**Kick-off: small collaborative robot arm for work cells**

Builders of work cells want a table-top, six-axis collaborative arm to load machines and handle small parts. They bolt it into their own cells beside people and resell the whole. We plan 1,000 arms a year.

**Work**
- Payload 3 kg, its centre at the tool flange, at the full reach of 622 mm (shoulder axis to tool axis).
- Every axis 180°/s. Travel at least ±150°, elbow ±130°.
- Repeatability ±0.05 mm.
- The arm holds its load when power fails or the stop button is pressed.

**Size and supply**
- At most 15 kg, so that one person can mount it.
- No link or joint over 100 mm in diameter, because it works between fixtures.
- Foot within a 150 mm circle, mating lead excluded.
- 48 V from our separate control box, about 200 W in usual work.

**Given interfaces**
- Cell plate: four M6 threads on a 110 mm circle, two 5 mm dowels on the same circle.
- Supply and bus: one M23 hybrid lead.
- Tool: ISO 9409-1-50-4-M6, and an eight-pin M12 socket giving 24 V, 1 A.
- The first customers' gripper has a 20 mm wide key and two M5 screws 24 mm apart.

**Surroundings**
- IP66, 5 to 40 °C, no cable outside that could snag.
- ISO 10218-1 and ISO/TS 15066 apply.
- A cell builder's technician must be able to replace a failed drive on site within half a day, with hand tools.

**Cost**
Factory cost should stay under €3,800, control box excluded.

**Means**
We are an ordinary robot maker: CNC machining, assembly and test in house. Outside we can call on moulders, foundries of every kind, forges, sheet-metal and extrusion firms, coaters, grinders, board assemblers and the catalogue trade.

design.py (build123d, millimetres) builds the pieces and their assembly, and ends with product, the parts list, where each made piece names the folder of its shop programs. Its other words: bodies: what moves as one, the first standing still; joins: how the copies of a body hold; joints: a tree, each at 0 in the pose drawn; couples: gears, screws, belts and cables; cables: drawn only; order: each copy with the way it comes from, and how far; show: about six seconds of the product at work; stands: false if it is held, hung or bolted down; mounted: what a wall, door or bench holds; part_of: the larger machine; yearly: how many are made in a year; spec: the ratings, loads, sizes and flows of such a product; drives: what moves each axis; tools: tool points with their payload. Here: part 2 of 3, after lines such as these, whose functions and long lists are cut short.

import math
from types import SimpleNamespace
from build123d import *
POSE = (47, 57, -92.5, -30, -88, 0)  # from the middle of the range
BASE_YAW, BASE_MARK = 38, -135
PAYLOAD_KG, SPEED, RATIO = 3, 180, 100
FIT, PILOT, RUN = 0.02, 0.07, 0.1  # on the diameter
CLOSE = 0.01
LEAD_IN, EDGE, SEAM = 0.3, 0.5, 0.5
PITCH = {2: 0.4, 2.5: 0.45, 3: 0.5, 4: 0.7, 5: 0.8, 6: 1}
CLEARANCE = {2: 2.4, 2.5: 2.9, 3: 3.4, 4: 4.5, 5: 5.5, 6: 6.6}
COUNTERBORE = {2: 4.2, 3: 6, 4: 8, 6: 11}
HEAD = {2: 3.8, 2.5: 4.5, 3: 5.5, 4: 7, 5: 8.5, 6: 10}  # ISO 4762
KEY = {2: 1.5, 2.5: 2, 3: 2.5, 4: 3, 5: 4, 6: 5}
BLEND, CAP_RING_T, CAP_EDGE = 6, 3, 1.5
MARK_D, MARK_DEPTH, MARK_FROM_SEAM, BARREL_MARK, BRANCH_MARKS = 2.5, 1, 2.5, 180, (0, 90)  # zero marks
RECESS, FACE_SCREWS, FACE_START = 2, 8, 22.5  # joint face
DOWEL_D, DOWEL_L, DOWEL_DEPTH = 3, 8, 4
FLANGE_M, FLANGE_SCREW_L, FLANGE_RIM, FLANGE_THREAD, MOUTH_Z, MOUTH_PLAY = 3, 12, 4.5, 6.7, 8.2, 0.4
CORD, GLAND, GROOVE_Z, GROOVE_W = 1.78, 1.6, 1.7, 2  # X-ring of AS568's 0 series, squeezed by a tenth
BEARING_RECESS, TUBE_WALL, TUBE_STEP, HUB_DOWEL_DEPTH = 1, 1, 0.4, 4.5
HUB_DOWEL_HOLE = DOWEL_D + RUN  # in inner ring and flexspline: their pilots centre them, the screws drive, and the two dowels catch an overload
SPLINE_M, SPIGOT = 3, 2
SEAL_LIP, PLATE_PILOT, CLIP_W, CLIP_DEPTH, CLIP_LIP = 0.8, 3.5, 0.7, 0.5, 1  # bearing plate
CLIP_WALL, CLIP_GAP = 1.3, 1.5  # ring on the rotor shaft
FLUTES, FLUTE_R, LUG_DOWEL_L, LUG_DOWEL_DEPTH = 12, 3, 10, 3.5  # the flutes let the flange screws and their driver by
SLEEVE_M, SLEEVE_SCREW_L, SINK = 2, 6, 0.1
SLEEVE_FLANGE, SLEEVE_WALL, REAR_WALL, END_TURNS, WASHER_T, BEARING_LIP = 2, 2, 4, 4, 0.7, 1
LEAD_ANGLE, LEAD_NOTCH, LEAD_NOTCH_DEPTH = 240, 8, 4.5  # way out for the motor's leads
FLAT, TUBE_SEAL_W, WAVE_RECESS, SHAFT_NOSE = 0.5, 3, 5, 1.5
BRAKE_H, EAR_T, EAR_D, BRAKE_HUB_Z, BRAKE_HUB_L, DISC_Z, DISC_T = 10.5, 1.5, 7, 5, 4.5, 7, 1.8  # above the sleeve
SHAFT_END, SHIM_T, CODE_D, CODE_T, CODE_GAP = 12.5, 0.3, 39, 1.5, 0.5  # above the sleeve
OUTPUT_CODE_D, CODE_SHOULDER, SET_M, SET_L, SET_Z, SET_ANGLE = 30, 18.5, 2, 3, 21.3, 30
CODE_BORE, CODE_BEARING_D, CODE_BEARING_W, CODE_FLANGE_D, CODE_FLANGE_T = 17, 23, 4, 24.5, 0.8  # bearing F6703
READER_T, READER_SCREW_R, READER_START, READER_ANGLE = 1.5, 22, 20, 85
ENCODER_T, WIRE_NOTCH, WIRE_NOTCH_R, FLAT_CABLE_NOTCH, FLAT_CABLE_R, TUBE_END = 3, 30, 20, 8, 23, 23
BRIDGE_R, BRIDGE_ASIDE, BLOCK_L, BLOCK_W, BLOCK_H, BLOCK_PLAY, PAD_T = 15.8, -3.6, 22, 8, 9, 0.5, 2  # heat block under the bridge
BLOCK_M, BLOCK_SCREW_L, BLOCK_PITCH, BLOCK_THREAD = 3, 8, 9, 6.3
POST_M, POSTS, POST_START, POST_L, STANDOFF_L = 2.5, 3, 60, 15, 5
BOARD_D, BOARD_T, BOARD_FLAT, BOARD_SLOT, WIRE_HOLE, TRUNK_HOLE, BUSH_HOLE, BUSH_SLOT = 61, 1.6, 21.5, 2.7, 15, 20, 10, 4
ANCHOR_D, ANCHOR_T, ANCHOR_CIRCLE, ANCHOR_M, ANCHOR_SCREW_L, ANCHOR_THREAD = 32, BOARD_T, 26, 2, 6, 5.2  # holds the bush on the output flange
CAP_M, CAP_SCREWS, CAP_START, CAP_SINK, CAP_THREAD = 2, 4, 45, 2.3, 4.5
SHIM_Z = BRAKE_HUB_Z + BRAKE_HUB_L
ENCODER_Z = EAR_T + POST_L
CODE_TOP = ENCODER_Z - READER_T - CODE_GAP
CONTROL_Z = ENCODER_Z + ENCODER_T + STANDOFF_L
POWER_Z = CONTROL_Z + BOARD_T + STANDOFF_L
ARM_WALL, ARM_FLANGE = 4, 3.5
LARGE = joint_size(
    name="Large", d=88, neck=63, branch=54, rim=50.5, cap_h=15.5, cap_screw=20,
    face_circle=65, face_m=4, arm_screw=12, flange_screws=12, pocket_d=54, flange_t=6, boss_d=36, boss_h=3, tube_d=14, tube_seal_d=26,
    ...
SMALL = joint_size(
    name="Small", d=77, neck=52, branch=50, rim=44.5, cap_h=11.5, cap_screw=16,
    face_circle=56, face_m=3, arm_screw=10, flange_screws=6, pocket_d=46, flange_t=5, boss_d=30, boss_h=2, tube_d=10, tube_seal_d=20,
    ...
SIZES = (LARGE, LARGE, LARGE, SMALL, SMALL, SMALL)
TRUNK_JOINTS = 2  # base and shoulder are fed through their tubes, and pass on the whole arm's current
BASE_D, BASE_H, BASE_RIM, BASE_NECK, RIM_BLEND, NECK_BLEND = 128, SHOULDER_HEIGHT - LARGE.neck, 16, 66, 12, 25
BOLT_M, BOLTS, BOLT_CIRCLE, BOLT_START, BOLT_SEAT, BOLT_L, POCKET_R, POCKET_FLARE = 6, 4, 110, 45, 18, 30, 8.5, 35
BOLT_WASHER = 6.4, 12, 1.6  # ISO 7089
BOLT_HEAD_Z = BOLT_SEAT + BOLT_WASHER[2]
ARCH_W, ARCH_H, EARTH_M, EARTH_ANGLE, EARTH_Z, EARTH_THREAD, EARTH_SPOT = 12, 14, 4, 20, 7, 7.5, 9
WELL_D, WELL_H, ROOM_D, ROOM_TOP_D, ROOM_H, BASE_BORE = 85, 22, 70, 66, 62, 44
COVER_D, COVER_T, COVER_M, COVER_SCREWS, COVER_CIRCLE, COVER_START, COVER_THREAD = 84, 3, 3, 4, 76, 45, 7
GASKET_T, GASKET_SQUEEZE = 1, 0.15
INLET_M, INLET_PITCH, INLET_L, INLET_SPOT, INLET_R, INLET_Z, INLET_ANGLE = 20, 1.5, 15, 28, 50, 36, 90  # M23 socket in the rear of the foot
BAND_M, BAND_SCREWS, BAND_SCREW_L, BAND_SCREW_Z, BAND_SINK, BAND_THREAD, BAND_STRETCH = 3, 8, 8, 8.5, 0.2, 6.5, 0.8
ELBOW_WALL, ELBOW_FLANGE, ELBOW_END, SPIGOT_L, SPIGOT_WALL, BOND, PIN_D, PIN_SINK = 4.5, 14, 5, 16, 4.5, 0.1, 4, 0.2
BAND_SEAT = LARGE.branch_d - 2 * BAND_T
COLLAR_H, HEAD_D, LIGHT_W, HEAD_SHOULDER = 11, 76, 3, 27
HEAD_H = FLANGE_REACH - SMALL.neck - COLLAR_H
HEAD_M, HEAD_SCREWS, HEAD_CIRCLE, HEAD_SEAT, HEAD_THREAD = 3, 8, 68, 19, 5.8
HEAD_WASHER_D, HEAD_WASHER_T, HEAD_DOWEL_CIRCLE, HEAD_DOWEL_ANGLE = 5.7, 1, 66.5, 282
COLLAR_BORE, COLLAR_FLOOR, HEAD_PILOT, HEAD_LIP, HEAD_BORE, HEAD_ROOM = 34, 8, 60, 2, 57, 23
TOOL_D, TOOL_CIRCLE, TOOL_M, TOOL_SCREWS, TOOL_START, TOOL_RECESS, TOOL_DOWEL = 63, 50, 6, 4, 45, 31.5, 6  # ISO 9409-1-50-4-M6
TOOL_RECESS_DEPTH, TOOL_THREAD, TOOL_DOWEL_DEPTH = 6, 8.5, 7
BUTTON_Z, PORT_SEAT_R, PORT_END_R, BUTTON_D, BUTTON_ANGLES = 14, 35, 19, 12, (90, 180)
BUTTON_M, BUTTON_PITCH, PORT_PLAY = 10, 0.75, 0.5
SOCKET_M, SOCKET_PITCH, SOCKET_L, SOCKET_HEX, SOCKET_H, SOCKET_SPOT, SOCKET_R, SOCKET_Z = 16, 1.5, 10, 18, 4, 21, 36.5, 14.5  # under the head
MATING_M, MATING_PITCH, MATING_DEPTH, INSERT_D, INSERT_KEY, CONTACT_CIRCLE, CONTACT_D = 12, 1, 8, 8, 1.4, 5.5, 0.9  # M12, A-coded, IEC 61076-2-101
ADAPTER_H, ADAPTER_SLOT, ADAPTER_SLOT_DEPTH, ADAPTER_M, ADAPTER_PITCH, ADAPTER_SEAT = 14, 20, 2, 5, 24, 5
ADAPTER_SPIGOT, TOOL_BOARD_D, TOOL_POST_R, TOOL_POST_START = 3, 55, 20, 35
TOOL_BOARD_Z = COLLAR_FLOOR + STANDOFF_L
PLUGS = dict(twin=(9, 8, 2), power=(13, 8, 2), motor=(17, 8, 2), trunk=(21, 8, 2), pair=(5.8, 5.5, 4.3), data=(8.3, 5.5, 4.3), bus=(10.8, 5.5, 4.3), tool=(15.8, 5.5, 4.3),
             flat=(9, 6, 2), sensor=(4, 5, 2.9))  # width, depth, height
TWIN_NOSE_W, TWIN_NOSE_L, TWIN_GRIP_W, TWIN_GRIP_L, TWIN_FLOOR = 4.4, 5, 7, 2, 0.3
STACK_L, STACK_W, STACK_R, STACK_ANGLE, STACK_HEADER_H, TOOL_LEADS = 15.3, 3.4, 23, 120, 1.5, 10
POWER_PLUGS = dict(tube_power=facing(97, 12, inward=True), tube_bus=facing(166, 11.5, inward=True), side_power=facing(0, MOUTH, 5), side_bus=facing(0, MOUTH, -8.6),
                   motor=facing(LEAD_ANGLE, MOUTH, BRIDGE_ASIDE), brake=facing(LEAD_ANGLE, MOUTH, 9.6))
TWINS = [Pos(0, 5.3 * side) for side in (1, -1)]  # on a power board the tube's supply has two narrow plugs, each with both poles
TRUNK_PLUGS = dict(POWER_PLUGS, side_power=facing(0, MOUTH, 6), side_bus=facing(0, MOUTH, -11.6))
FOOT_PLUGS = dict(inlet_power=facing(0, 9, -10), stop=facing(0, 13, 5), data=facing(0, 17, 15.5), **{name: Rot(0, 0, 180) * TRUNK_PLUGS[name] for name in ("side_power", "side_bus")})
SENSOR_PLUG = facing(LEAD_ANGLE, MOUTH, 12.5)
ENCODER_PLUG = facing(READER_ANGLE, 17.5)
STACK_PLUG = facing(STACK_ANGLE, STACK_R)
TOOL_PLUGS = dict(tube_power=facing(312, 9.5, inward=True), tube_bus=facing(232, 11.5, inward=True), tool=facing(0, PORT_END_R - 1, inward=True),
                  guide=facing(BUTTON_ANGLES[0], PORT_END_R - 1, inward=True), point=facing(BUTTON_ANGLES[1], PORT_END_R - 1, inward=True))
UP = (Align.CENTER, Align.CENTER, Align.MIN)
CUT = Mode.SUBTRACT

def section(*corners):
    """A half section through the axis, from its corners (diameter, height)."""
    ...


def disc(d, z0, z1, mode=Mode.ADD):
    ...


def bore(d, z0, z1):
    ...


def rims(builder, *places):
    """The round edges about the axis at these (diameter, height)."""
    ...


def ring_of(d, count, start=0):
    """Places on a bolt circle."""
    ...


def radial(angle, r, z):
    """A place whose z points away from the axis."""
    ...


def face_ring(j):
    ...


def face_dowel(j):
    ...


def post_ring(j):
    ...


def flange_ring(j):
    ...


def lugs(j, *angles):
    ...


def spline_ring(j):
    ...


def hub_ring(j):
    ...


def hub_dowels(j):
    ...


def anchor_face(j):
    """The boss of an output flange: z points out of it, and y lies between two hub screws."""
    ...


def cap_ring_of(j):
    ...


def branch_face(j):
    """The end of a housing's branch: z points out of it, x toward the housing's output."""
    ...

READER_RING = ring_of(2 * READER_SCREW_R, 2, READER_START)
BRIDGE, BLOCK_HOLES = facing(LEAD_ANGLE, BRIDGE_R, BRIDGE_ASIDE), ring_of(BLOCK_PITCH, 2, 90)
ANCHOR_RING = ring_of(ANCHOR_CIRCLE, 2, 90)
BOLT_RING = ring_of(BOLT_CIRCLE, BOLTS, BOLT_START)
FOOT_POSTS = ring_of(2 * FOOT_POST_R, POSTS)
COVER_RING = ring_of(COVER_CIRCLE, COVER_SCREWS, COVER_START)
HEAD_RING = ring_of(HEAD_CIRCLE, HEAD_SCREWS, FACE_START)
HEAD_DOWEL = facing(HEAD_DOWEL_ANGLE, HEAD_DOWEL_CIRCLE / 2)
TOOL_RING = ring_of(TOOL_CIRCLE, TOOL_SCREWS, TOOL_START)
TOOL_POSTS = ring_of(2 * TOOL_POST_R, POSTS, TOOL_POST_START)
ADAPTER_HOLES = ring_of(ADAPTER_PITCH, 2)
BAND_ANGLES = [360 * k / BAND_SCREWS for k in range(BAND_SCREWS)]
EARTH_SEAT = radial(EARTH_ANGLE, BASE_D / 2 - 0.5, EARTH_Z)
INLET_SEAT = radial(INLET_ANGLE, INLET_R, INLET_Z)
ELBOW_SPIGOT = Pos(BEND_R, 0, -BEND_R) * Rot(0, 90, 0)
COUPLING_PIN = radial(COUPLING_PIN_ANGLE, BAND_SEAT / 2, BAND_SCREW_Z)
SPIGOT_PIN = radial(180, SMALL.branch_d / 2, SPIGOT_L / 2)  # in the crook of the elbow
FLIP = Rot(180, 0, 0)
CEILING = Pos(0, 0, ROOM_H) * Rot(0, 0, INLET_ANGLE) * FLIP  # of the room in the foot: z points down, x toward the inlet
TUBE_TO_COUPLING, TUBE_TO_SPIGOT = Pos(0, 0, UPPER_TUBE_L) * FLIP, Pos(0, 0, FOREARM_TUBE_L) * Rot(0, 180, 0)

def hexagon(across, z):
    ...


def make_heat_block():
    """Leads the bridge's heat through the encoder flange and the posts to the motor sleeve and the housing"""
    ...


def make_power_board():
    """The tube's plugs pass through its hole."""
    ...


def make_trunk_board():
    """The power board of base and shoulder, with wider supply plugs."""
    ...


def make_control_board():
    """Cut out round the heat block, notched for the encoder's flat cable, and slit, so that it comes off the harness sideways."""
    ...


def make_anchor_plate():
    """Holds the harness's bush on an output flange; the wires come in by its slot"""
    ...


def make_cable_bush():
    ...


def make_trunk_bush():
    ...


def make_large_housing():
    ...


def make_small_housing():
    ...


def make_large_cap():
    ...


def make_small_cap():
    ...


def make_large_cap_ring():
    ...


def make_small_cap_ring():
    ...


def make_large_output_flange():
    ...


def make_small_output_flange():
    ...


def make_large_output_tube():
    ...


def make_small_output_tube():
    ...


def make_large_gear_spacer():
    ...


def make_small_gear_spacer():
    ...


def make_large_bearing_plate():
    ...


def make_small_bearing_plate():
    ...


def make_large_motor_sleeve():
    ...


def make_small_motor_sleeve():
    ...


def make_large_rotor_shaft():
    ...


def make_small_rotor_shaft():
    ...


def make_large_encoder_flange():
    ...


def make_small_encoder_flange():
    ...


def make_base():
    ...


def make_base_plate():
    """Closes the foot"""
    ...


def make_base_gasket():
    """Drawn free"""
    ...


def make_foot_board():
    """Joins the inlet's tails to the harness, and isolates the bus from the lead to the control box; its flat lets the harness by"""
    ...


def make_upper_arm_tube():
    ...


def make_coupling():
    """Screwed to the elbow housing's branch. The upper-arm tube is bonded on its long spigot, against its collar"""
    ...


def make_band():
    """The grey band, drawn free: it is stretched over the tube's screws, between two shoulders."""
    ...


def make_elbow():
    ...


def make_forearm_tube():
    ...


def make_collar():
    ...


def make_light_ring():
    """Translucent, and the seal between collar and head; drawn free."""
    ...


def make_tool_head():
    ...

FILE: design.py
PORTS = [SimpleNamespace(angle=0, z=SOCKET_Z, r=SOCKET_R, end=SOCKET_R - SOCKET_L, spot=SOCKET_SPOT, m=SOCKET_M, pitch=SOCKET_PITCH),
         *[SimpleNamespace(angle=a, z=BUTTON_Z, r=PORT_SEAT_R, end=PORT_END_R, spot=BUTTON_D + PORT_PLAY, m=BUTTON_M, pitch=BUTTON_PITCH) for a in BUTTON_ANGLES]]


def make_tool_adapter():
    spigot = TOOL_RECESS - FIT
    with BuildPart() as part:
        revolve(section((0, -ADAPTER_SPIGOT), (spigot, -ADAPTER_SPIGOT), (spigot, 0), (TOOL_D, 0), (TOOL_D, ADAPTER_H), (0, ADAPTER_H)), Axis.Z)
        chamfer(rims(part, (spigot, -ADAPTER_SPIGOT), (TOOL_D, ADAPTER_H)), LEAD_IN)
        with Locations((0, 0, ADAPTER_H - ADAPTER_SLOT_DEPTH)):
            Box(TOOL_D, ADAPTER_SLOT, ADAPTER_SLOT_DEPTH, align=UP, mode=CUT)
        with Locations(TOOL_RING):
            bore(CLEARANCE[TOOL_M], 0, ADAPTER_SEAT)
            bore(COUNTERBORE[TOOL_M], ADAPTER_SEAT, ADAPTER_H)
        with Locations(ADAPTER_HOLES):
            bore(ADAPTER_M, -ADAPTER_SPIGOT, ADAPTER_H)
        with Locations((TOOL_CIRCLE / 2, 0)):
            bore(TOOL_DOWEL - FIT, 0, ADAPTER_H)
    return part.part


def make_tool_board():
    """Behind the tool flange"""
    with BuildPart() as part:
        with BuildSketch():
            Circle(TOOL_BOARD_D / 2)
            Circle(WIRE_HOLE / 2, mode=CUT)
            with Locations(TOOL_POSTS):
                Circle(BOARD_SLOT / 2, mode=CUT)
        extrude(amount=BOARD_T)
    return part.part


# ================================================================ bought units of a joint
def ring(inside, outside, width):
    with BuildPart() as part:
        revolve(section((inside, 0), (outside, 0), (outside, width), (inside, width)), Axis.Z)
    return part.part


def roller_inner_ring(j):
    outside, top, track = j.inner_d - FIT, j.bearing_w + 0.8, j.bearing_w / 2 + 0.5
    with BuildPart() as part:
        revolve(section((j.gear_bore, 0), (outside, 0), (outside, track - 2), (outside - 4, track), (outside, track + 2), (outside, top), (j.hub_d, top),
                        (j.hub_d, j.bearing_w), (j.gear_bore, j.bearing_w)), Axis.Z)
        with Locations(hub_ring(j)):
            bore(CLEARANCE[j.hub_m], 0, j.bearing_w)
        with Locations(hub_dowels(j)):
            bore(HUB_DOWEL_HOLE, 0, j.bearing_w)
    return part.part


def roller_outer_ring(j):
    # the row of crossed rollers is drawn as one with the ring
    inside, outside, low, track = j.inner_d + RUN, j.outer_d - FIT, BEARING_RECESS + SEAM, j.bearing_w / 2 + 0.5
    pilot, clear, top = j.spline_pilot - CLOSE, j.cup_d + 1, j.bearing_w + SPIGOT
    with BuildPart() as part:
        revolve(section((inside, low), (outside, low), (outside, j.bearing_w), (pilot, j.bearing_w), (pilot, top), (clear, top), (clear, j.bearing_w), (inside, j.bearing_w),
                        (inside, track + 2), (inside - 4, track), (inside, track - 2)), Axis.Z)
        chamfer(rims(part, (outside, j.bearing_w), (pilot, top)), LEAD_IN)
        with Locations(spline_ring(j)):
            bore(SPLINE_M, low, j.bearing_w)
    return part.part


def flexspline(j):
    # a thin cup; the 200 teeth at its mouth are drawn as a plain band
    hub, inside, floor, top = j.hub_d - FIT, j.cup_d - 1, j.hub_t - 1, j.cup_l + j.spline_t
    with BuildPart() as part:
        revolve(section((j.gear_bore, 0), (hub, 0), (hub, floor), (j.cup_d, floor), (j.cup_d, j.cup_l - j.spline_spigot), (j.cup_d + 0.6, j.cup_l - j.spline_spigot + 1), (j.cup_d + 0.6, top),
                        (inside, top), (inside, floor + 0.5), (hub, floor + 0.5), (hub, j.hub_t), (j.gear_bore, j.hub_t)), Axis.Z)
        with Locations(hub_ring(j)):
            bore(CLEARANCE[j.hub_m], 0, j.hub_t)
        with Locations(hub_dowels(j)):
            bore(HUB_DOWEL_HOLE, 0, j.hub_t)
    return part.part


def circular_spline(j):
    # a rigid ring; its 202 teeth are drawn as a plain bore
    inside, pilot, outside, top = j.cup_d + 0.6 + RUN, j.spline_pilot - CLOSE, j.spline_d - FIT, j.spline_t + SPIGOT
    with BuildPart() as part:
        revolve(section((inside, -j.spline_spigot), (pilot, -j.spline_spigot), (pilot, 0), (outside, 0), (outside, j.spline_t), (pilot, j.spline_t), (pilot, top), (inside, top)), Axis.Z)
        chamfer(rims(part, (pilot, -j.spline_spigot), (outside, j.spline_t), (pilot, top)), LEAD_IN)
        with Locations(spline_ring(j)):
            bore(CLEARANCE[SPLINE_M], 0, j.spline_t)
    return part.part


def d_bore(j, play=FIT):
    """The shaft's end with its flat."""
    with BuildSketch() as sketch:
        Circle((j.shaft_end_d + play) / 2)
        with Locations((j.shaft_end_d / 2 - FLAT + FIT, 0)):
            Rectangle(2, j.journal, align=(Align.MIN, Align.CENTER), mode=CUT)
    return sketch.sketch


def wave_generator(j):
    """The recess behind its seal takes the retaining ring as that is opened over the shaft's nose."""
    # hub, plug and thin ball bearing as one; the plug's slight oval is left out
    outside, plug, top = j.cup_d - 1 - RUN, j.spline_z - j.wave_z, j.plate_z - j.wave_z
    track_out, track_in = outside - 2.5, 0.8 * outside
    with BuildPart() as part:
        revolve(section((j.tube_seal_d, 0), (j.wave_hub, 0), (j.wave_hub, plug), (outside, plug), (outside, top), (track_out, top), (track_out, top - 1.5), (track_in, top - 1.5), (track_in, top),
                        (0, top), (0, WAVE_RECESS), (j.tube_seal_d - 0.8, WAVE_RECESS), (j.tube_seal_d - 0.8, TUBE_SEAL_W), (j.tube_seal_d, TUBE_SEAL_W)), Axis.Z)
        chamfer(rims(part, (outside, plug), (j.tube_seal_d, 0)), LEAD_IN)
        extrude(d_bore(j, 0), top, mode=CUT)
    return part.part


def shaft_clip(j):
    """One turn of flat wire, without ears; it holds the wave generator against the shaft's shoulder"""
    with BuildPart() as part:
        add(ring(j.shaft_groove, j.shaft_groove + 2 * CLIP_WALL, CLIP_W - 0.05))
        Box(j.shaft_groove, CLIP_GAP, CLIP_W, align=(Align.MIN, Align.CENTER, Align.MIN), mode=CUT)
    return part.part


def bearing_clip(j):
    # holds the front bearing against the gear's thrust; its two turns are drawn as one ring
    return ring(j.ball_d - 2.4, j.ball_d + 2 * CLIP_DEPTH, CLIP_W - 0.05)


def lip_seal(shaft, outside, width):
    lip = shaft - 0.3
    with BuildPart() as part:
        revolve(section((lip, 0.5), (lip + 1.4, 0.5), (lip + 2, width - 1), (outside - 1.6, width - 1), (outside - 1.6, 0), (outside, 0), (outside, width), (lip + 1.2, width), (lip, 1.2)), Axis.Z)
    return part.part


def stator(j):
    """Twelve wound teeth in a laminated yoke."""
    teeth, yoke, outside = 12, j.stator_d - 5, j.stator_d - 2 * FIT
    inner, outer = j.stator_bore / 2 + 1.2, j.stator_d / 2 - 2.2
    with BuildPart() as part:
        revolve(section((yoke, 0), (outside, 0), (outside, j.stack), (yoke, j.stack)), Axis.Z)
        revolve(section((j.stator_bore, 0), (j.stator_bore + 3, 0), (j.stator_bore + 3, j.stack), (j.stator_bore, j.stack)), Axis.Z)
        with BuildSketch(Plane.XY.offset(-END_TURNS)):
            with PolarLocations(0, teeth):
                Polygon((inner, -0.23 * inner), (outer, -0.2 * outer), (outer, 0.2 * outer), (inner, 0.23 * inner), align=None)
        extrude(amount=j.stack + 2 * END_TURNS)
    return part.part


def rotor(j):
    """Fourteen magnets on a steel yoke."""
    outside = j.stator_bore - 1
    with BuildPart() as part:
        with BuildSketch():
            Circle(outside / 2)
            Circle(j.rotor_seat / 2, mode=CUT)
            with PolarLocations(outside / 2, 14):
                Rectangle(4, 1, mode=CUT)
        extrude(amount=j.stack)
    return part.part


def ball_track(j, play):
    """The inner ring's outside with its groove, from the bottom up."""
    land, middle = j.journal + 0.32 * (j.ball_d - j.journal) + play, j.ball_w / 2
    return [(land, middle - 1), (land - 1.2, middle), (land, middle + 1)]


def ball_inner_ring(j):
    track = ball_track(j, 0)
    with BuildPart() as part:
        revolve(section((j.journal, 0), (track[0][0], 0), *track, (track[0][0], j.ball_w), (j.journal, j.ball_w)), Axis.Z)
    return part.part


def ball_outer_ring(j):
    # balls and shields are drawn as one with the ring
    track = ball_track(j, RUN)
    inside, shield = track[0][0], 0.3
    with BuildPart() as part:
        revolve(section((inside + 1, j.ball_w), (j.ball_d, j.ball_w), (j.ball_d, 0), (inside + 1, 0), (inside + 1, shield), (inside, shield), *track,
                        (inside, j.ball_w - shield), (inside + 1, j.ball_w - shield)), Axis.Z)
    return part.part


def wave_washer(j):
    # preloads the rotor's bearings; drawn flat, at its fitted height
    return ring(j.ball_d - 4.5, j.ball_d + RUN, WASHER_T)


def brake(j):
    """Coil housing, armature and end plate, with three ears under the posts."""
    inside, room, low, high, pilot = j.journal + 8, j.brake_d - 5, DISC_Z - RUN, DISC_Z + DISC_T + RUN, j.boss_top + 0.2
    with BuildPart() as part:
        revolve(section((j.ball_boss, 0), (j.brake_d, 0), (j.brake_d, low - 1.5), (j.brake_d - 2, low - 1.5), (j.brake_d - 2, high), (j.brake_d, high), (j.brake_d, BRAKE_H), (inside, BRAKE_H),
                        (inside, high), (room, high), (room, low), (inside, low), (inside, pilot), (j.ball_boss, pilot)), Axis.Z)
        with Locations(post_ring(j)):
            disc(EAR_D, 0, EAR_T)
            bore(CLEARANCE[POST_M], 0, EAR_T)
    return part.part


def brake_hub(j):
    with BuildPart() as part:
        extrude(hexagon(j.brake_hex, 0), BRAKE_HUB_L)
        extrude(d_bore(j), BRAKE_HUB_L, mode=CUT)
    return part.part


def brake_disc(j):
    """It floats on the hub's hexagon, and finds its own place between armature and end plate."""
    with BuildPart() as part:
        disc(j.brake_d - 6, 0, DISC_T)
        extrude(hexagon(j.brake_hex + FIT, 0), DISC_T, mode=CUT)
    return part.part


def code_shim(j):
    """Picked from a set to give the motor's code ring its reading gap."""
    return ring(j.shaft_end_d + FIT, j.shaft_end_d + 3, SHIM_T)


def motor_code_ring(j):
    hub, web, top = j.shaft_end_d + 3, SHAFT_END - SHIM_Z - SHIM_T, CODE_TOP - SHIM_Z - SHIM_T
    with BuildPart() as part:
        revolve(section((0, 0), (hub, 0), (hub, web - CODE_T), (CODE_D, web - CODE_T), (CODE_D, top), (CODE_D - 7, top), (CODE_D - 7, web), (0, web)), Axis.Z)
        extrude(d_bore(j), web, mode=CUT)
    return part.part


def set_screw_seat(j):
    """Above the sleeve's rear face; the screw's tip is on the output tube."""
    return radial(SET_ANGLE, (j.tube_end_d - FIT) / 2 + SET_L, SET_Z)


def output_code_ring(j):
    """Its own bearing centres it under the reader and its shoulder sets the reading gap; the tube only turns it. Heights are above the sleeve's rear face."""
    inside, hub, shoulder = j.tube_end_d + FIT, CODE_BORE + FIT / 2, ENCODER_Z - CODE_FLANGE_T
    with BuildPart() as part:
        revolve(section((inside, CODE_TOP - CODE_T), (OUTPUT_CODE_D, CODE_TOP - CODE_T), (OUTPUT_CODE_D, CODE_TOP), (CODE_SHOULDER, CODE_TOP), (CODE_SHOULDER, shoulder),
                        (hub, shoulder), (hub, TUBE_END), (inside, TUBE_END)), Axis.Z)
        chamfer(rims(part, (hub, TUBE_END), (inside, CODE_TOP - CODE_T)), LEAD_IN)
        with Locations(radial(SET_ANGLE, 0, SET_Z)):
            bore(SET_M, 0, CODE_BORE)
    return part.part


def make_code_bearing_inner_ring():
    return ring(CODE_BORE, CODE_SHOULDER + 0.5, CODE_BEARING_W)


def make_code_bearing_outer_ring():
    # balls and shields are drawn as one with the ring
    inside = CODE_SHOULDER + 0.5 + RUN
    with BuildPart() as part:
        revolve(section((inside, 0), (CODE_FLANGE_D, 0), (CODE_FLANGE_D, CODE_FLANGE_T), (CODE_BEARING_D - FIT, CODE_FLANGE_T), (CODE_BEARING_D - FIT, CODE_BEARING_W), (inside, CODE_BEARING_W)), Axis.Z)
    return part.part


def make_encoder_reader():
    """Centred on the flange of the code ring's bearing."""
    with BuildPart() as part:
        with BuildSketch():
            Circle(CODE_D / 2)
            SlotCenterToCenter(2 * READER_SCREW_R, 5, rotation=READER_START)
            Circle((CODE_FLANGE_D + 2 * FIT) / 2, mode=CUT)
            with Locations(READER_RING):
                Circle(CLEARANCE[CAP_M] / 2, mode=CUT)
        extrude(amount=READER_T)
    return part.part


def make_heat_pad():
    """Drawn free; the backs of the bridge's transistors squeeze it by a quarter."""
    with BuildPart() as part:
        Box(BLOCK_W, BLOCK_L, PAD_T, align=UP)
    return part.part


def x_ring(j):
    """Four lips; it stands still in the housing's groove, and keeps grease between the two that run on the flange."""
    with BuildPart() as part:
        with BuildSketch(Plane.XZ):
            with Locations(((j.seal_groove - CORD) / 2, 0)):
                RectangleRounded(CORD, CORD, CORD / 5)
                with PolarLocations(0.6 * CORD, 4):
                    Circle(CORD / 4, mode=CUT)
        revolve(axis=Axis.Z)
    return part.part


def plug(kind):
    # a soldered side-entry socket and the harness's keyed, latching plug as one block, its mouth at x = 0
    width, depth, height = PLUGS[kind]
    with BuildPart() as part:
        Box(depth, width, height, align=(Align.MAX, Align.CENTER, Align.MIN))
        with Locations((0, -width / 2, height), (0, width / 2, height)):
            Box(2, 2, height, align=(Align.MAX, Align.CENTER, Align.CENTER), mode=CUT)
    return part.part


def make_twin_socket():
    # its contacts and its latch are left out
    with BuildPart() as part:
        add(plug("twin"))
        with Locations((0, 0, TWIN_FLOOR)):
            Box(TWIN_NOSE_L, TWIN_NOSE_W + RUN, PLUGS["twin"][2], align=(Align.MAX, Align.CENTER, Align.MIN), mode=CUT)
    return part.part


def make_twin_plug():
    """Narrow enough to be drawn through a wrist's output tube, one after the other."""
    height = PLUGS["twin"][2] - TWIN_FLOOR
    with BuildPart() as part:
        Box(TWIN_NOSE_L, TWIN_NOSE_W, height, align=(Align.MAX, Align.CENTER, Align.MIN))
        Box(TWIN_GRIP_L, TWIN_GRIP_W, height, align=(Align.MIN, Align.CENTER, Align.MIN))
    return part.part


def stack_half(height):
    # the header's pins and the socket's holes are left out
    with BuildPart() as part:
        Box(STACK_W, STACK_L, height, align=UP)
    return part.part


def make_inlet():
    """M23 hybrid panel connector with an M20 x 1.5 stub; it seals under its collar. Its contacts are left out"""
    with BuildPart() as part:
        revolve(section((0, -INLET_L), (INLET_M, -INLET_L), (INLET_M, 0), (26, 0), (26, 3), (23, 3), (23, 14), (19, 14), (19, 4), (0, 4)), Axis.Z)
    return part.part


def make_head_washer():
    # its bonded lip is drawn as one with the steel ring
    return ring(HEAD_M, HEAD_WASHER_D, HEAD_WASHER_T)


def make_button():
    with BuildPart() as part:
        disc(BUTTON_M, PORT_END_R - PORT_SEAT_R, 0)
        disc(BUTTON_D, 0, 2)
        disc(BUTTON_D - 4, 2, 2.6)
    return part.part


def make_tool_socket():
    """M12 socket with eight contacts, IEC 61076-2-101, screwed in from the front; it seals under its hexagon. The plug's coupling screw goes in round the keyed insert."""
    floor = SOCKET_H - MATING_DEPTH
    with BuildPart() as part:
        disc(SOCKET_M, -SOCKET_L, 0)
        extrude(hexagon(SOCKET_HEX, 0), SOCKET_H)
        bore(MATING_M, floor, SOCKET_H)
        disc(INSERT_D, floor, SOCKET_H)
        with Locations((INSERT_D / 2, 0)):
            bore(INSERT_KEY, floor, SOCKET_H)
        with Locations(Pos(), *ring_of(CONTACT_CIRCLE, 7, 180)):
            bore(CONTACT_D, floor + 1, SOCKET_H)
    return part.part


# ================================================================ standard parts
def cap_screw(m, length):
    """ISO 4762."""
    with BuildPart() as part:
        disc(m, -length, 0)
        disc(HEAD[m], 0, m)
        extrude(hexagon(KEY[m], m), -0.55 * m, mode=CUT)
    return part.part


def countersunk_screw(m, length):
    """ISO 10642."""
    head = 2.24 * m
    with BuildPart() as part:
        revolve(section((0, 0), (head, 0), (m, (m - head) / 2), (m, -length), (0, -length)), Axis.Z)
        extrude(hexagon(KEY[m] * 0.8, 0), -0.43 * m, mode=CUT)
    return part.part


def button_screw(m, length):
    """ISO 7380."""
    with BuildPart() as part:
        revolve(section((0, -length), (m, -length), (m, 0), (1.9 * m, 0), (1.9 * m, 0.1 * m), (1.5 * m, 0.35 * m), (0.8 * m, 0.55 * m), (0, 0.55 * m)), Axis.Z)
        extrude(hexagon(2.5, 0.55 * m), -1.4, mode=CUT)
    return part.part


def set_screw(m, length):
    """ISO 4026."""
    with BuildPart() as part:
        disc(m, -length, 0)
        chamfer(rims(part, (m, -length)), m / 8)
        extrude(hexagon(0.45 * m, 0), -m / 2, mode=CUT)
    return part.part


def dowel(d, length):
    """ISO 2338."""
    with BuildPart() as part:
        disc(d, 0, length)
        chamfer(part.edges().filter_by(GeomType.CIRCLE), d / 10)
    return part.part


def standoff(length, stud):
    """Brass, male and female."""
    with BuildPart() as part:
        extrude(hexagon(4.5, 0), length)
        disc(POST_M, -stud, 0)
        bore(POST_M, length, length - STANDOFF_THREAD)
    return part.part


STANDOFF_THREAD, POST_STUD = 4.3, EAR_T + REAR_WALL


# ================================================================ where the joints lie
def turned(angle):
    return Rot(0, 0, angle)


# OUTPUT[n]: the face that joint n drives. CASE[n]: its housing. Both have z toward the joint's cap.
OUTPUT, CASE = [None] * 6, [None] * 6
FOOT = Pos(0, 0, BOLT_L - BOLT_HEAD_Z) * turned(BASE_YAW)  # the bench's top; the bolts' tips, down in the bench, are at z = 0
OUTPUT[0] = FOOT * Pos(0, 0, BASE_H)
CASE[0] = OUTPUT[0] * turned(BASE_MARK + BARREL_MARK + POSE[0])
OUTPUT[1] = CASE[0] * branch_face(LARGE)
CASE[1] = OUTPUT[1] * turned(180 + POSE[1])
UPPER_TUBE = CASE[1] * branch_face(LARGE)
COUPLING = UPPER_TUBE * TUBE_TO_COUPLING
CASE[2] = COUPLING * branch_face(LARGE).inverse()
OUTPUT[2] = CASE[2] * turned(180 + POSE[2])
FOREARM_TUBE = OUTPUT[2] * ELBOW_SPIGOT * TUBE_TO_SPIGOT.inverse()
CASE[3] = FOREARM_TUBE * branch_face(SMALL).inverse()
OUTPUT[3] = CASE[3] * turned(180 + POSE[3])
CASE[4] = OUTPUT[3] * branch_face(SMALL).inverse()
OUTPUT[4] = CASE[4] * turned(180 + POSE[4])
CASE[5] = OUTPUT[4] * branch_face(SMALL).inverse()
OUTPUT[5] = CASE[5] * turned(POSE[5])
COVER = FOOT * Pos(0, 0, WELL_H - GASKET_T + GASKET_SQUEEZE - COVER_T)
COLLAR = OUTPUT[5] * FLIP
TOOL_HEAD = COLLAR * Pos(0, 0, COLLAR_H)
TOOL_FACE = TOOL_HEAD * Pos(0, 0, HEAD_H)
TOOL_BOARD = COLLAR * Pos(0, 0, TOOL_BOARD_Z)
FOOT_BOARD = FOOT * CEILING * Pos(0, 0, POST_L)
POWER_BOARDS = [case * Pos(0, 0, j.rear_z + POWER_Z) for case, j in zip(CASE, SIZES)]
# Each anchor plate goes on the way round that leaves the wires nearly straight in the middle of the range.
ANCHORS = [output * anchor_face(j) * turned(way_round) for output, j, way_round in zip(OUTPUT, SIZES, (180, 0, 0, 0, 0, 180))]
BUSH_SEATS = [(case * Pos(0, 0, j.rear_z + CONTROL_Z) * turned(LEAD_ANGLE), anchor) for case, j, anchor in zip(CASE, SIZES, ANCHORS)]


def within(frames, j, z, places=(Pos(),)):
    """Places at height z in each joint of size j."""
    return [frame * Pos(0, 0, z) * place for frame, size in zip(frames, SIZES) if size is j for place in places]


def in_all(frames, z, places=lambda j: [Pos()]):
    """Places in all six joints; z and places depend on the size."""
    return [frame * Pos(0, 0, z(j)) * place for frame, j in zip(frames, SIZES) for place in places(j)]


def socket_at(n, name):
    return POWER_BOARDS[n] * Pos(0, 0, BOARD_T) * (TRUNK_PLUGS if n < TRUNK_JOINTS else POWER_PLUGS)[name]


def on_board(*names, joints=range(6)):
    return [socket_at(n, name) for n in joints for name in names]


def twins_at(n):
    return [socket_at(n, "tube_power") * place for place in TWINS]


def on_foot_board(*names):
    return [FOOT_BOARD * Pos(0, 0, BOARD_T) * FOOT_PLUGS[name] for name in names]


def on_tool_board(*names):
    return [TOOL_BOARD * Pos(0, 0, BOARD_T) * TOOL_PLUGS[name] for name in names]


def copies(piece, places):
    return [place * piece for place in places]


if __name__ == "__main__":
    assembly = Compound(children=[
        FOOT * make_base(),  # Base-1

        *copies(ring(*BOLT_WASHER), [FOOT * Pos(0, 0, BOLT_SEAT) * place for place in BOLT_RING]),  # Foot washer
        *copies(cap_screw(BOLT_M, BOLT_L), [FOOT * Pos(0, 0, BOLT_HEAD_Z) * place for place in BOLT_RING]),  # Foot bolt
        FOOT * EARTH_SEAT * button_screw(EARTH_M, 6),  # Earth screw-1
        COVER * make_base_plate(),  # Base plate-1
        COVER * Pos(0, 0, COVER_T) * make_base_gasket(),  # Base gasket-1
        *copies(cap_screw(COVER_M, 10), [COVER * place * FLIP for place in COVER_RING]),  # Plate screw
        FOOT * INLET_SEAT * make_inlet(),  # Supply inlet-1
        *copies(make_large_housing(), within(CASE, LARGE, 0)),  # Large housing
        *copies(make_large_output_flange(), within(OUTPUT, LARGE, 0)),  # Large output flange
        *copies(x_ring(LARGE), within(CASE, LARGE, GROOVE_Z + GROOVE_W / 2)),  # Large output seal
        *copies(cap_screw(LARGE.housing_m, LARGE.housing_screw), within(CASE, LARGE, LARGE.room_z, lugs(LARGE, *LARGE.housing_angles))),  # Large housing screw
        *copies(cap_screw(FLANGE_M, FLANGE_SCREW_L), within(OUTPUT, LARGE, FLANGE_RIM, flange_ring(LARGE))),  # Large flange screw
        *copies(dowel(DOWEL_D, LARGE.hub_dowel), within(OUTPUT, LARGE, LARGE.bearing_z - HUB_DOWEL_DEPTH, hub_dowels(LARGE))),  # Large hub dowel
        *copies(make_large_output_tube(), within(OUTPUT, LARGE, LARGE.bearing_z)),  # Large output tube
        *copies(roller_inner_ring(LARGE), within(OUTPUT, LARGE, LARGE.bearing_z)),  # Large roller inner ring
        *copies(roller_outer_ring(LARGE), within(CASE, LARGE, LARGE.bearing_z)),  # Large roller outer ring
        *copies(flexspline(LARGE), within(OUTPUT, LARGE, LARGE.hub_z)),  # Large flexspline
        *copies(cap_screw(LARGE.hub_m, LARGE.hub_screw), within(OUTPUT, LARGE, LARGE.hub_z + LARGE.hub_t, hub_ring(LARGE))),  # Large hub screw
        *copies(make_large_gear_spacer(), within(CASE, LARGE, LARGE.hub_z)),  # Large gear spacer
        *copies(circular_spline(LARGE), within(CASE, LARGE, LARGE.spline_z)),  # Large circular spline
        *copies(cap_screw(SPLINE_M, LARGE.spline_screw), within(CASE, LARGE, LARGE.plate_z + LARGE.spline_seat, spline_ring(LARGE))),  # Large spline screw
        *copies(wave_generator(LARGE), within(CASE, LARGE, LARGE.wave_z)),  # Large wave generator
        *copies(shaft_clip(LARGE), within(CASE, LARGE, LARGE.shaft_z + SHAFT_NOSE, [FLIP])),  # Large shaft clip
        *copies(lip_seal(LARGE.tube_d, LARGE.tube_seal_d, TUBE_SEAL_W), within(CASE, LARGE, LARGE.wave_z)),  # Large tube seal
        *copies(make_large_bearing_plate(), within(CASE, LARGE, LARGE.plate_z)),  # Large bearing plate
        *copies(lip_seal(LARGE.journal, LARGE.seal_d, LARGE.seal_w), within(CASE, LARGE, LARGE.seal_z)),  # Large shaft seal
        *copies(ball_inner_ring(LARGE), within(CASE, LARGE, 0, [Pos(0, 0, LARGE.ball_z), Pos(0, 0, LARGE.wall_z)])),  # Large ball inner ring
        *copies(ball_outer_ring(LARGE), within(CASE, LARGE, 0, [Pos(0, 0, LARGE.ball_z), Pos(0, 0, LARGE.wall_z)])),  # Large ball outer ring
        *copies(bearing_clip(LARGE), within(CASE, LARGE, LARGE.clip_z)),  # Large bearing clip
        *copies(wave_washer(LARGE), within(CASE, LARGE, LARGE.wall_z + LARGE.ball_w)),  # Large wave washer
        *copies(make_large_rotor_shaft(), within(CASE, LARGE, LARGE.shaft_z)),  # Large rotor shaft
        *copies(rotor(LARGE), within(CASE, LARGE, LARGE.stator_z)),  # Large rotor
        *copies(stator(LARGE), within(CASE, LARGE, LARGE.stator_z)),  # Large stator
        *copies(make_large_motor_sleeve(), within(CASE, LARGE, LARGE.sleeve_z)),  # Large motor sleeve
        *copies(brake(LARGE), within(CASE, LARGE, LARGE.rear_z)),  # Large brake
        *copies(brake_hub(LARGE), within(CASE, LARGE, LARGE.rear_z + BRAKE_HUB_Z)),  # Large brake hub
        *copies(brake_disc(LARGE), within(CASE, LARGE, LARGE.rear_z + DISC_Z)),  # Large brake disc
        *copies(code_shim(LARGE), within(CASE, LARGE, LARGE.rear_z + SHIM_Z)),  # Large code shim
        *copies(motor_code_ring(LARGE), within(CASE, LARGE, LARGE.rear_z + SHIM_Z + SHIM_T)),  # Large motor code ring
        *copies(output_code_ring(LARGE), within(OUTPUT, LARGE, LARGE.rear_z)),  # Large output code ring
        *copies(make_large_encoder_flange(), within(CASE, LARGE, LARGE.rear_z + ENCODER_Z)),  # Large encoder flange
        *copies(make_large_cap_ring(), within(CASE, LARGE, LARGE.rim_z)),  # Large cap ring
        *copies(make_large_cap(), within(CASE, LARGE, LARGE.rim_z + CAP_RING_T)),  # Large cap
        *copies(cap_screw(CAP_M, LARGE.cap_screw), within(CASE, LARGE, LARGE.rim_z + CAP_RING_T + LARGE.cap_h - CAP_SINK, cap_ring_of(LARGE))),  # Large cap screw
        *copies(make_small_housing(), within(CASE, SMALL, 0)),  # Small housing
        *copies(make_small_output_flange(), within(OUTPUT, SMALL, 0)),  # Small output flange
        *copies(x_ring(SMALL), within(CASE, SMALL, GROOVE_Z + GROOVE_W / 2)),  # Small output seal
        *copies(cap_screw(SMALL.housing_m, SMALL.housing_screw), within(CASE, SMALL, SMALL.room_z, lugs(SMALL, *SMALL.housing_angles))),  # Small housing screw
        *copies(cap_screw(FLANGE_M, FLANGE_SCREW_L), within(OUTPUT, SMALL, FLANGE_RIM, flange_ring(SMALL))),  # Small flange screw
        *copies(dowel(DOWEL_D, SMALL.hub_dowel), within(OUTPUT, SMALL, SMALL.bearing_z - HUB_DOWEL_DEPTH, hub_dowels(SMALL))),  # Small hub dowel
        *copies(make_small_output_tube(), within(OUTPUT, SMALL, SMALL.bearing_z)),  # Small output tube
        *copies(roller_inner_ring(SMALL), within(OUTPUT, SMALL, SMALL.bearing_z)),  # Small roller inner ring
        *copies(roller_outer_ring(SMALL), within(CASE, SMALL, SMALL.bearing_z)),  # Small roller outer ring
        *copies(flexspline(SMALL), within(OUTPUT, SMALL, SMALL.hub_z)),  # Small flexspline
        *copies(cap_screw(SMALL.hub_m, SMALL.hub_screw), within(OUTPUT, SMALL, SMALL.hub_z + SMALL.hub_t, hub_ring(SMALL))),  # Small hub screw
        *copies(make_small_gear_spacer(), within(CASE, SMALL, SMALL.hub_z)),  # Small gear spacer
        *copies(circular_spline(SMALL), within(CASE, SMALL, SMALL.spline_z)),  # Small circular spline
        *copies(cap_screw(SPLINE_M, SMALL.spline_screw), within(CASE, SMALL, SMALL.plate_z + SMALL.spline_seat, spline_ring(SMALL))),  # Small spline screw
        *copies(wave_generator(SMALL), within(CASE, SMALL, SMALL.wave_z)),  # Small wave generator
        *copies(shaft_clip(SMALL), within(CASE, SMALL, SMALL.shaft_z + SHAFT_NOSE, [FLIP])),  # Small shaft clip
        *copies(lip_seal(SMALL.tube_d, SMALL.tube_seal_d, TUBE_SEAL_W), within(CASE, SMALL, SMALL.wave_z)),  # Small tube seal
        *copies(make_small_bearing_plate(), within(CASE, SMALL, SMALL.plate_z)),  # Small bearing plate
        *copies(lip_seal(SMALL.journal, SMALL.seal_d, SMALL.seal_w), within(CASE, SMALL, SMALL.seal_z)),  # Small shaft seal
        *copies(ball_inner_ring(SMALL), within(CASE, SMALL, 0, [Pos(0, 0, SMALL.ball_z), Pos(0, 0, SMALL.wall_z)])),  # Small ball inner ring
        *copies(ball_outer_ring(SMALL), within(CASE, SMALL, 0, [Pos(0, 0, SMALL.ball_z), Pos(0, 0, SMALL.wall_z)])),  # Small ball outer ring
        *copies(bearing_clip(SMALL), within(CASE, SMALL, SMALL.clip_z)),  # Small bearing clip
        *copies(wave_washer(SMALL), within(CASE, SMALL, SMALL.wall_z + SMALL.ball_w)),  # Small wave washer
        *copies(make_small_rotor_shaft(), within(CASE, SMALL, SMALL.shaft_z)),  # Small rotor shaft
        *copies(rotor(SMALL), within(CASE, SMALL, SMALL.stator_z)),  # Small rotor
        *copies(stator(SMALL), within(CASE, SMALL, SMALL.stator_z)),  # Small stator
        *copies(make_small_motor_sleeve(), within(CASE, SMALL, SMALL.sleeve_z)),  # Small motor sleeve
        *copies(brake(SMALL), within(CASE, SMALL, SMALL.rear_z)),  # Small brake
        *copies(brake_hub(SMALL), within(CASE, SMALL, SMALL.rear_z + BRAKE_HUB_Z)),  # Small brake hub
        *copies(brake_disc(SMALL), within(CASE, SMALL, SMALL.rear_z + DISC_Z)),  # Small brake disc
        *copies(code_shim(SMALL), within(CASE, SMALL, SMALL.rear_z + SHIM_Z)),  # Small code shim
        *copies(motor_code_ring(SMALL), within(CASE, SMALL, SMALL.rear_z + SHIM_Z + SHIM_T)),  # Small motor code ring
        *copies(output_code_ring(SMALL), within(OUTPUT, SMALL, SMALL.rear_z)),  # Small output code ring
        *copies(make_small_encoder_flange(), within(CASE, SMALL, SMALL.rear_z + ENCODER_Z)),  # Small encoder flange
        *copies(make_small_cap_ring(), within(CASE, SMALL, SMALL.rim_z)),  # Small cap ring
        *copies(make_small_cap(), within(CASE, SMALL, SMALL.rim_z + CAP_RING_T)),  # Small cap
        *copies(cap_screw(CAP_M, SMALL.cap_screw), within(CASE, SMALL, SMALL.rim_z + CAP_RING_T + SMALL.cap_h - CAP_SINK, cap_ring_of(SMALL))),  # Small cap screw
        *copies(dowel(DOWEL_D, DOWEL_L), in_all(OUTPUT, lambda j: -RECESS - DOWEL_DEPTH, lambda j: [face_dowel(j)])),  # Dowel
        *copies(dowel(DOWEL_D, LUG_DOWEL_L), in_all(CASE, lambda j: j.sleeve_z - LUG_DOWEL_DEPTH, lambda j: lugs(j, j.lug_dowel))),  # Lug dowel
        *copies(set_screw(SET_M, SET_L), in_all(OUTPUT, lambda j: j.rear_z, lambda j: [set_screw_seat(j)])),  # Set screw
        *copies(countersunk_screw(SLEEVE_M, SLEEVE_SCREW_L), in_all(CASE, lambda j: j.web_z - SINK, lambda j: lugs(j, *j.sleeve_angles))),  # Sleeve screw
        *copies(standoff(POST_L, POST_STUD), in_all(CASE, lambda j: j.rear_z + EAR_T, post_ring)),  # Post
        *copies(make_encoder_reader(), in_all(CASE, lambda j: j.rear_z + ENCODER_Z - READER_T)),  # Encoder reader
        *copies(cap_screw(CAP_M, 4), in_all(CASE, lambda j: j.rear_z + ENCODER_Z - READER_T, lambda j: [place * FLIP for place in READER_RING])),  # Reader screw
        *copies(make_code_bearing_inner_ring(), in_all(OUTPUT, lambda j: j.rear_z + ENCODER_Z - CODE_FLANGE_T)),  # Code bearing inner ring
        *copies(make_code_bearing_outer_ring(), in_all(CASE, lambda j: j.rear_z + ENCODER_Z - CODE_FLANGE_T)),  # Code bearing outer ring
        *copies(make_heat_block(), in_all(CASE, lambda j: j.rear_z + ENCODER_Z + ENCODER_T, lambda j: [BRIDGE])),  # Heat block
        *copies(countersunk_screw(BLOCK_M, BLOCK_SCREW_L), in_all(CASE, lambda j: j.rear_z + ENCODER_Z + SINK, lambda j: [BRIDGE * place * FLIP for place in BLOCK_HOLES])),  # Block screw
        *copies(make_heat_pad(), in_all(CASE, lambda j: j.rear_z + ENCODER_Z + ENCODER_T + BLOCK_H, lambda j: [BRIDGE])),  # Heat pad
        *copies(standoff(STANDOFF_L, STANDOFF_L), in_all(CASE, lambda j: j.rear_z - STANDOFF_L, lambda j: [Pos(0, 0, z) * place for z in (CONTROL_Z, POWER_Z) for place in post_ring(j)])),  # Standoff
        *copies(make_control_board(), in_all(CASE, lambda j: j.rear_z + CONTROL_Z)),  # Control board
        *copies(make_anchor_plate(), ANCHORS),  # Anchor plate
        *copies(cap_screw(ANCHOR_M, ANCHOR_SCREW_L), [anchor * Pos(0, 0, ANCHOR_T) * place for anchor in ANCHORS for place in ANCHOR_RING]),  # Anchor screw
        *copies(make_trunk_bush(), [seat for seats in BUSH_SEATS[:TRUNK_JOINTS] for seat in seats]),  # Trunk bush
        *copies(make_cable_bush(), [seat for seats in BUSH_SEATS[TRUNK_JOINTS:] for seat in seats]),  # Cable bush
        *copies(plug("flat"), in_all(CASE, lambda j: j.rear_z + CONTROL_Z + BOARD_T, lambda j: [ENCODER_PLUG])),  # Encoder plug
        *copies(plug("sensor"), in_all(CASE, lambda j: j.rear_z + CONTROL_Z + BOARD_T, lambda j: [SENSOR_PLUG])),  # Thermistor plug
        *copies(stack_half(STACK_HEADER_H), in_all(CASE, lambda j: j.rear_z + CONTROL_Z + BOARD_T, lambda j: [STACK_PLUG])),  # Stack header
        *copies(stack_half(STANDOFF_L - STACK_HEADER_H), in_all(CASE, lambda j: j.rear_z + POWER_Z, lambda j: [STACK_PLUG * FLIP])),  # Stack socket
        *copies(make_trunk_board(), POWER_BOARDS[:TRUNK_JOINTS]),  # Trunk board
        *copies(plug("trunk"), on_board("tube_power", "side_power", joints=range(TRUNK_JOINTS)) + on_foot_board("inlet_power", "side_power")),  # Trunk plug
        *copies(make_power_board(), POWER_BOARDS[TRUNK_JOINTS:]),  # Power board
        *copies(plug("power"), on_board("side_power", joints=range(TRUNK_JOINTS, 6)) + on_tool_board("tube_power")),  # Power plug
        *copies(make_twin_socket(), [place for n in range(TRUNK_JOINTS, 6) for place in twins_at(n)]),  # Twin socket
        *copies(make_twin_plug(), [place * Pos(0, 0, TWIN_FLOOR) for n in range(TRUNK_JOINTS, 6) for place in twins_at(n)]),  # Twin plug
        *copies(plug("bus"), on_board("tube_bus", "side_bus") + on_tool_board("tube_bus") + on_foot_board("side_bus")),  # Bus plug
        *copies(plug("motor"), on_board("motor")),  # Motor plug
        *copies(plug("pair"), on_board("brake")),  # Brake plug
        *copies(cap_screw(POST_M, 5), in_all(CASE, lambda j: j.rear_z + POWER_Z + BOARD_T, post_ring) + [TOOL_BOARD * Pos(0, 0, BOARD_T) * place for place in TOOL_POSTS]),  # Board screw
        *copies(standoff(POST_L, POST_STUD), [FOOT * CEILING * place for place in FOOT_POSTS]),  # Post
        FOOT_BOARD * make_foot_board(),  # Foot board-1
        *copies(plug("data"), on_foot_board("data")),  # Data plug
        *copies(plug("pair"), on_foot_board("stop")),  # Stop plug
        *copies(cap_screw(POST_M, 5), [FOOT_BOARD * Pos(0, 0, BOARD_T) * place for place in FOOT_POSTS]),  # Board screw
        UPPER_TUBE * make_upper_arm_tube(),  # Upper arm tube-1
        COUPLING * make_coupling(),  # Coupling-1
        *copies(cap_screw(LARGE.face_m, LARGE.arm_screw), [end * Pos(0, 0, ARM_FLANGE) * place for end in (UPPER_TUBE, COUPLING) for place in face_ring(LARGE)]),  # Upper arm screw
        *copies(countersunk_screw(BAND_M, BAND_SCREW_L), [COUPLING * radial(a, BAND_SEAT / 2 - BAND_SINK, BAND_SCREW_Z) for a in BAND_ANGLES]),  # Coupling screw
        COUPLING * COUPLING_PIN * Pos(0, 0, -DOWEL_L - PIN_SINK) * dowel(DOWEL_D, DOWEL_L),  # Coupling pin-1
        COUPLING * make_band(),  # Band-1
        OUTPUT[2] * make_elbow(),  # Elbow-1
        FOREARM_TUBE * make_forearm_tube(),  # Forearm tube-1
        OUTPUT[2] * ELBOW_SPIGOT * SPIGOT_PIN * Pos(0, 0, -DOWEL_L - PIN_SINK) * dowel(PIN_D, DOWEL_L),  # Elbow pin-1
        *copies(cap_screw(SMALL.face_m, SMALL.arm_screw), [FOREARM_TUBE * Pos(0, 0, ARM_FLANGE) * place for place in face_ring(SMALL)]),  # Forearm screw
        *copies(dowel(DOWEL_D, DOWEL_L), [end * Pos(0, 0, -RECESS - DOWEL_DEPTH) * face_dowel(j) for end, j in ((UPPER_TUBE, LARGE), (COUPLING, LARGE), (FOREARM_TUBE, SMALL))]),  # Dowel
        COLLAR * make_collar(),  # Collar-1
        *copies(standoff(STANDOFF_L, STANDOFF_L), [COLLAR * Pos(0, 0, COLLAR_FLOOR) * place for place in TOOL_POSTS]),  # Standoff
        TOOL_BOARD * make_tool_board(),  # Tool board-1
        *copies(plug("pair"), on_tool_board("guide", "point")),  # Button plug
        *copies(plug("tool"), on_tool_board("tool")),  # Tool plug
        TOOL_HEAD * make_light_ring(),  # Light ring-1
        TOOL_HEAD * make_tool_head(),  # Tool head-1
        TOOL_HEAD * HEAD_DOWEL * Pos(0, 0, -DOWEL_DEPTH) * dowel(DOWEL_D, DOWEL_L),  # Head dowel-1
        *copies(make_head_washer(), [TOOL_HEAD * Pos(0, 0, HEAD_SEAT) * place for place in HEAD_RING]),  # Head washer
        *copies(cap_screw(HEAD_M, 25), [TOOL_HEAD * Pos(0, 0, HEAD_SEAT + HEAD_WASHER_T) * place for place in HEAD_RING]),  # Head screw
        *copies(make_button(), [TOOL_HEAD * radial(a, PORT_SEAT_R, BUTTON_Z) for a in BUTTON_ANGLES]),  # Button
        TOOL_HEAD * radial(0, SOCKET_R, SOCKET_Z) * make_tool_socket(),  # Tool socket-1
        TOOL_FACE * Pos(TOOL_CIRCLE / 2, 0, -TOOL_DOWEL_DEPTH + 1) * dowel(TOOL_DOWEL, 12),  # Tool dowel-1
        TOOL_FACE * make_tool_adapter(),  # Tool adapter-1
        *copies(cap_screw(TOOL_M, 12), [TOOL_FACE * Pos(0, 0, ADAPTER_SEAT) * place for place in TOOL_RING]),  # Adapter screw
    ])


# ================================================================ the product
LINKS = ("foot", "shoulder", "upper arm", "forearm", "wrist 1", "wrist 2", "tool")
CASE_LINK = [LINKS[k] for k in (1, 2, 2, 3, 4, 5)]
OUTPUT_LINK = [LINKS[k] for k in (0, 1, 3, 4, 5, 6)]
WHITE = "#f3f1ec"


def xyz(place, x=0, y=0, z=0):
    return [round(v, 3) for v in (place * Pos(x, y, z)).position]


def way(place, x=0, y=0, z=0):
    return [round(v, 6) for v in ((place * Pos(x, y, z)).position - place.position).normalized()]


def made(name, material, finish, **more):
    return {name: {"folder": name.lower().replace(" ", "_"), "material": material, "finish": finish, **more}}


def bought(name, what, finish=None, material=None, grams=None, **more):
    given = {"finish": finish, "material": material, "grams": grams}
    return {name: {"bought": what, **{key: value for key, value in given.items() if value}, **more}}


def thread(male, d, pitch, start, end):
    return {"male": male, "d": d, "pitch": pitch, "from": start, "to": end}


def standoff_threads(length, stud):
    return [thread(True, POST_M, PITCH[POST_M], [0, 0, 0], [0, 0, -stud]), thread(False, POST_M, PITCH[POST_M], [0, 0, length], [0, 0, length - STANDOFF_THREAD])]


def sized_pieces(j, grams):
    n, steel = j.name, "alloy steel 42CrMo4"
    # The reducer's hub and the roller bearing's rings are drilled by their makers to the same circles.
    gear = f"strain wave reducer, high-torque cup type, size {j.gear}, {RATIO}:1, rigid generator with an H6 bore"
    rollers = f"crossed roller bearing {j.gear_bore} x {j.outer_d} x {j.bearing_w}, sealed, with mounting holes"
    motor = f"frameless servo motor {j.stator_d} x {j.stack + 2 * END_TURNS}, 48 V, {j.motor_nm} N m at 3000 rpm, with winding thermistor"
    stop = f"spring-applied brake {j.brake_d} x {BRAKE_H} with hexagon hub, 48 V 0.15 A, {j.brake_nm} N m"
    return {
        **made(f"{n} housing", "aluminium A356", f"{WHITE} paint", inside="aluminium"),
        **made(f"{n} cap", "ABS", f"{WHITE} plastic"),
        **made(f"{n} cap ring", "silicone", "#e0641e plastic"),
        **made(f"{n} output flange", "aluminium 7075-T6", "aluminium"),
        **made(f"{n} output tube", "stainless steel 304", "chrome"),
        **made(f"{n} gear spacer", "aluminium 6061-T6", "aluminium"),
        **made(f"{n} bearing plate", "aluminium 6061-T6", "aluminium"),
        **made(f"{n} motor sleeve", "aluminium 6061-T6", "aluminium"),
        **made(f"{n} rotor shaft", steel, "steel"),
        **made(f"{n} encoder flange", "aluminium 5052-H32", "aluminium"),
        **bought(f"{n} flexspline", gear, "steel", steel, grams[0]),
        **bought(f"{n} circular spline", gear, "steel", steel, grams[1]),
        **bought(f"{n} wave generator", gear, "steel", steel, grams[2]),
        **bought(f"{n} roller inner ring", rollers, "steel", "bearing steel 100Cr6", grams[3]),
        **bought(f"{n} roller outer ring", rollers, "steel", "bearing steel 100Cr6", grams[4],
                 threads=[thread(False, SPLINE_M, PITCH[SPLINE_M], xyz(place, z=j.bearing_w), xyz(place, z=BEARING_RECESS + SEAM)) for place in spline_ring(j)]),
        **bought(f"{n} stator", motor, "copper", "electrical steel M270-35A", grams[5]),
        **bought(f"{n} rotor", motor, "steel", "steel C45", grams[6]),
        **bought(f"{n} brake", stop, "blackened steel", "steel C45", grams[7]),
        **bought(f"{n} brake disc", stop, "dark grey plastic", "steel C45", grams[8]),
        **bought(f"{n} brake hub", stop, "steel", "steel C45", grams[11]),
        **bought(f"{n} code shim", f"shim ring {j.shaft_end_d} x {j.shaft_end_d + 3}, from a set of 0.1 to 0.6", "steel", "stainless steel 304", 0.2),
        **bought(f"{n} motor code ring", f"magnetic encoder ring {CODE_D}, bore {j.shaft_end_d}", "blackened steel", "stainless steel 430", grams[9]),
        **bought(f"{n} output code ring", f"magnetic encoder ring {OUTPUT_CODE_D} on a hub, bore {j.tube_end_d}", "blackened steel", "stainless steel 430", grams[10],
                 threads=[thread(False, SET_M, PITCH[SET_M], xyz(radial(SET_ANGLE, CODE_BORE / 2, SET_Z)), xyz(set_screw_seat(j), z=-SET_L))]),
        **bought(f"{n} ball inner ring", f"BEARING {j.ball}"),
        **bought(f"{n} ball outer ring", f"BEARING {j.ball}"),
        **bought(f"{n} wave washer", f"wave spring washer that clings in a {j.ball_d} bore, free height 2, {j.preload} N at {WASHER_T}", "blackened steel", "spring steel", 1, flexible=True),
        **bought(f"{n} bearing clip", f"spiral retaining ring for a {j.ball_d} bore", "blackened steel", "spring steel", grams[12], flexible=True),
        **bought(f"{n} shaft clip", f"single-turn spiral retaining ring for a {j.shaft_end_d} shaft", "blackened steel", "spring steel", grams[12] / 2, flexible=True),
        **bought(f"{n} shaft seal", f"lip seal {j.journal} x {j.seal_d} x {j.seal_w}", "black rubber", "rubber NBR", 2),
        **bought(f"{n} tube seal", f"lip seal {j.tube_d} x {j.tube_seal_d} x {TUBE_SEAL_W}", "black rubber", "rubber NBR", 1),
        **bought(f"{n} output seal", f"rotary X-ring seal AS568-{j.x_ring}, low-friction compound, greased", "black rubber", "rubber NBR", 1),
        **bought(f"{n} flange screw", f"ISO4762 M{FLANGE_M}x{FLANGE_SCREW_L}", "blackened steel"),
        **bought(f"{n} housing screw", f"ISO4762 M{j.housing_m}x{j.housing_screw}", "blackened steel"),
        **bought(f"{n} hub dowel", f"ISO2338 {DOWEL_D}x{j.hub_dowel}"),
        **bought(f"{n} hub screw", f"ISO4762 M{j.hub_m}x{j.hub_screw}", "blackened steel"),
        **bought(f"{n} spline screw", f"ISO4762 M{SPLINE_M}x{j.spline_screw}", "blackened steel"),
        **bought(f"{n} cap screw", f"ISO4762 M{CAP_M}x{j.cap_screw}", "stainless steel")}


TWIN = "Pico-Lock 2.0 connector, 2 poles, 6 A each way, socket with keyed plug"
CODE_BEARING = f"flanged ball bearing F6703, {CODE_BORE} x {CODE_BEARING_D} x {CODE_BEARING_W}"
# Blackened screws are of class 12.9.
PIECES = {
    **made("Base", "aluminium A356", f"{WHITE} paint"),
    **made("Base plate", "aluminium 5052-H32", "aluminium"),
    **made("Base gasket", "rubber NBR", "black rubber"),
    **made("Upper arm tube", "aluminium 6061-T6", f"{WHITE} paint", inside="aluminium"),
    **made("Coupling", "aluminium 6061-T6", "aluminium"),
    **made("Band", "TPU", "#8f8d94 plastic"),
    **made("Elbow", "aluminium A356", f"{WHITE} paint"),
    **made("Forearm tube", "aluminium 6061-T6", f"{WHITE} paint", inside="aluminium"),
    **made("Collar", "aluminium 6061-T6", "aluminium"),
    **made("Light ring", "silicone", "#e6ecff plastic"),
    **made("Tool head", "aluminium 6061-T6", "aluminium"),
    **made("Tool adapter", "aluminium 6061-T6", "aluminium"),
    **made("Heat block", "aluminium 6061-T6", "aluminium"),
    **made("Trunk board", "FR4", "green plastic"),
    **made("Power board", "FR4", "green plastic"),
    **made("Control board", "FR4", "green plastic"),
    **made("Tool board", "FR4", "green plastic"),
    **sized_pieces(LARGE, (40, 115, 125, 150, 150, 290, 90, 95, 12, 18, 12, 6, 0.8)),
    **sized_pieces(SMALL, (17, 40, 45, 55, 110, 120, 27, 70, 9, 18, 16, 4, 0.6)),
    **made("Anchor plate", "aluminium 5052-H32", "aluminium"),
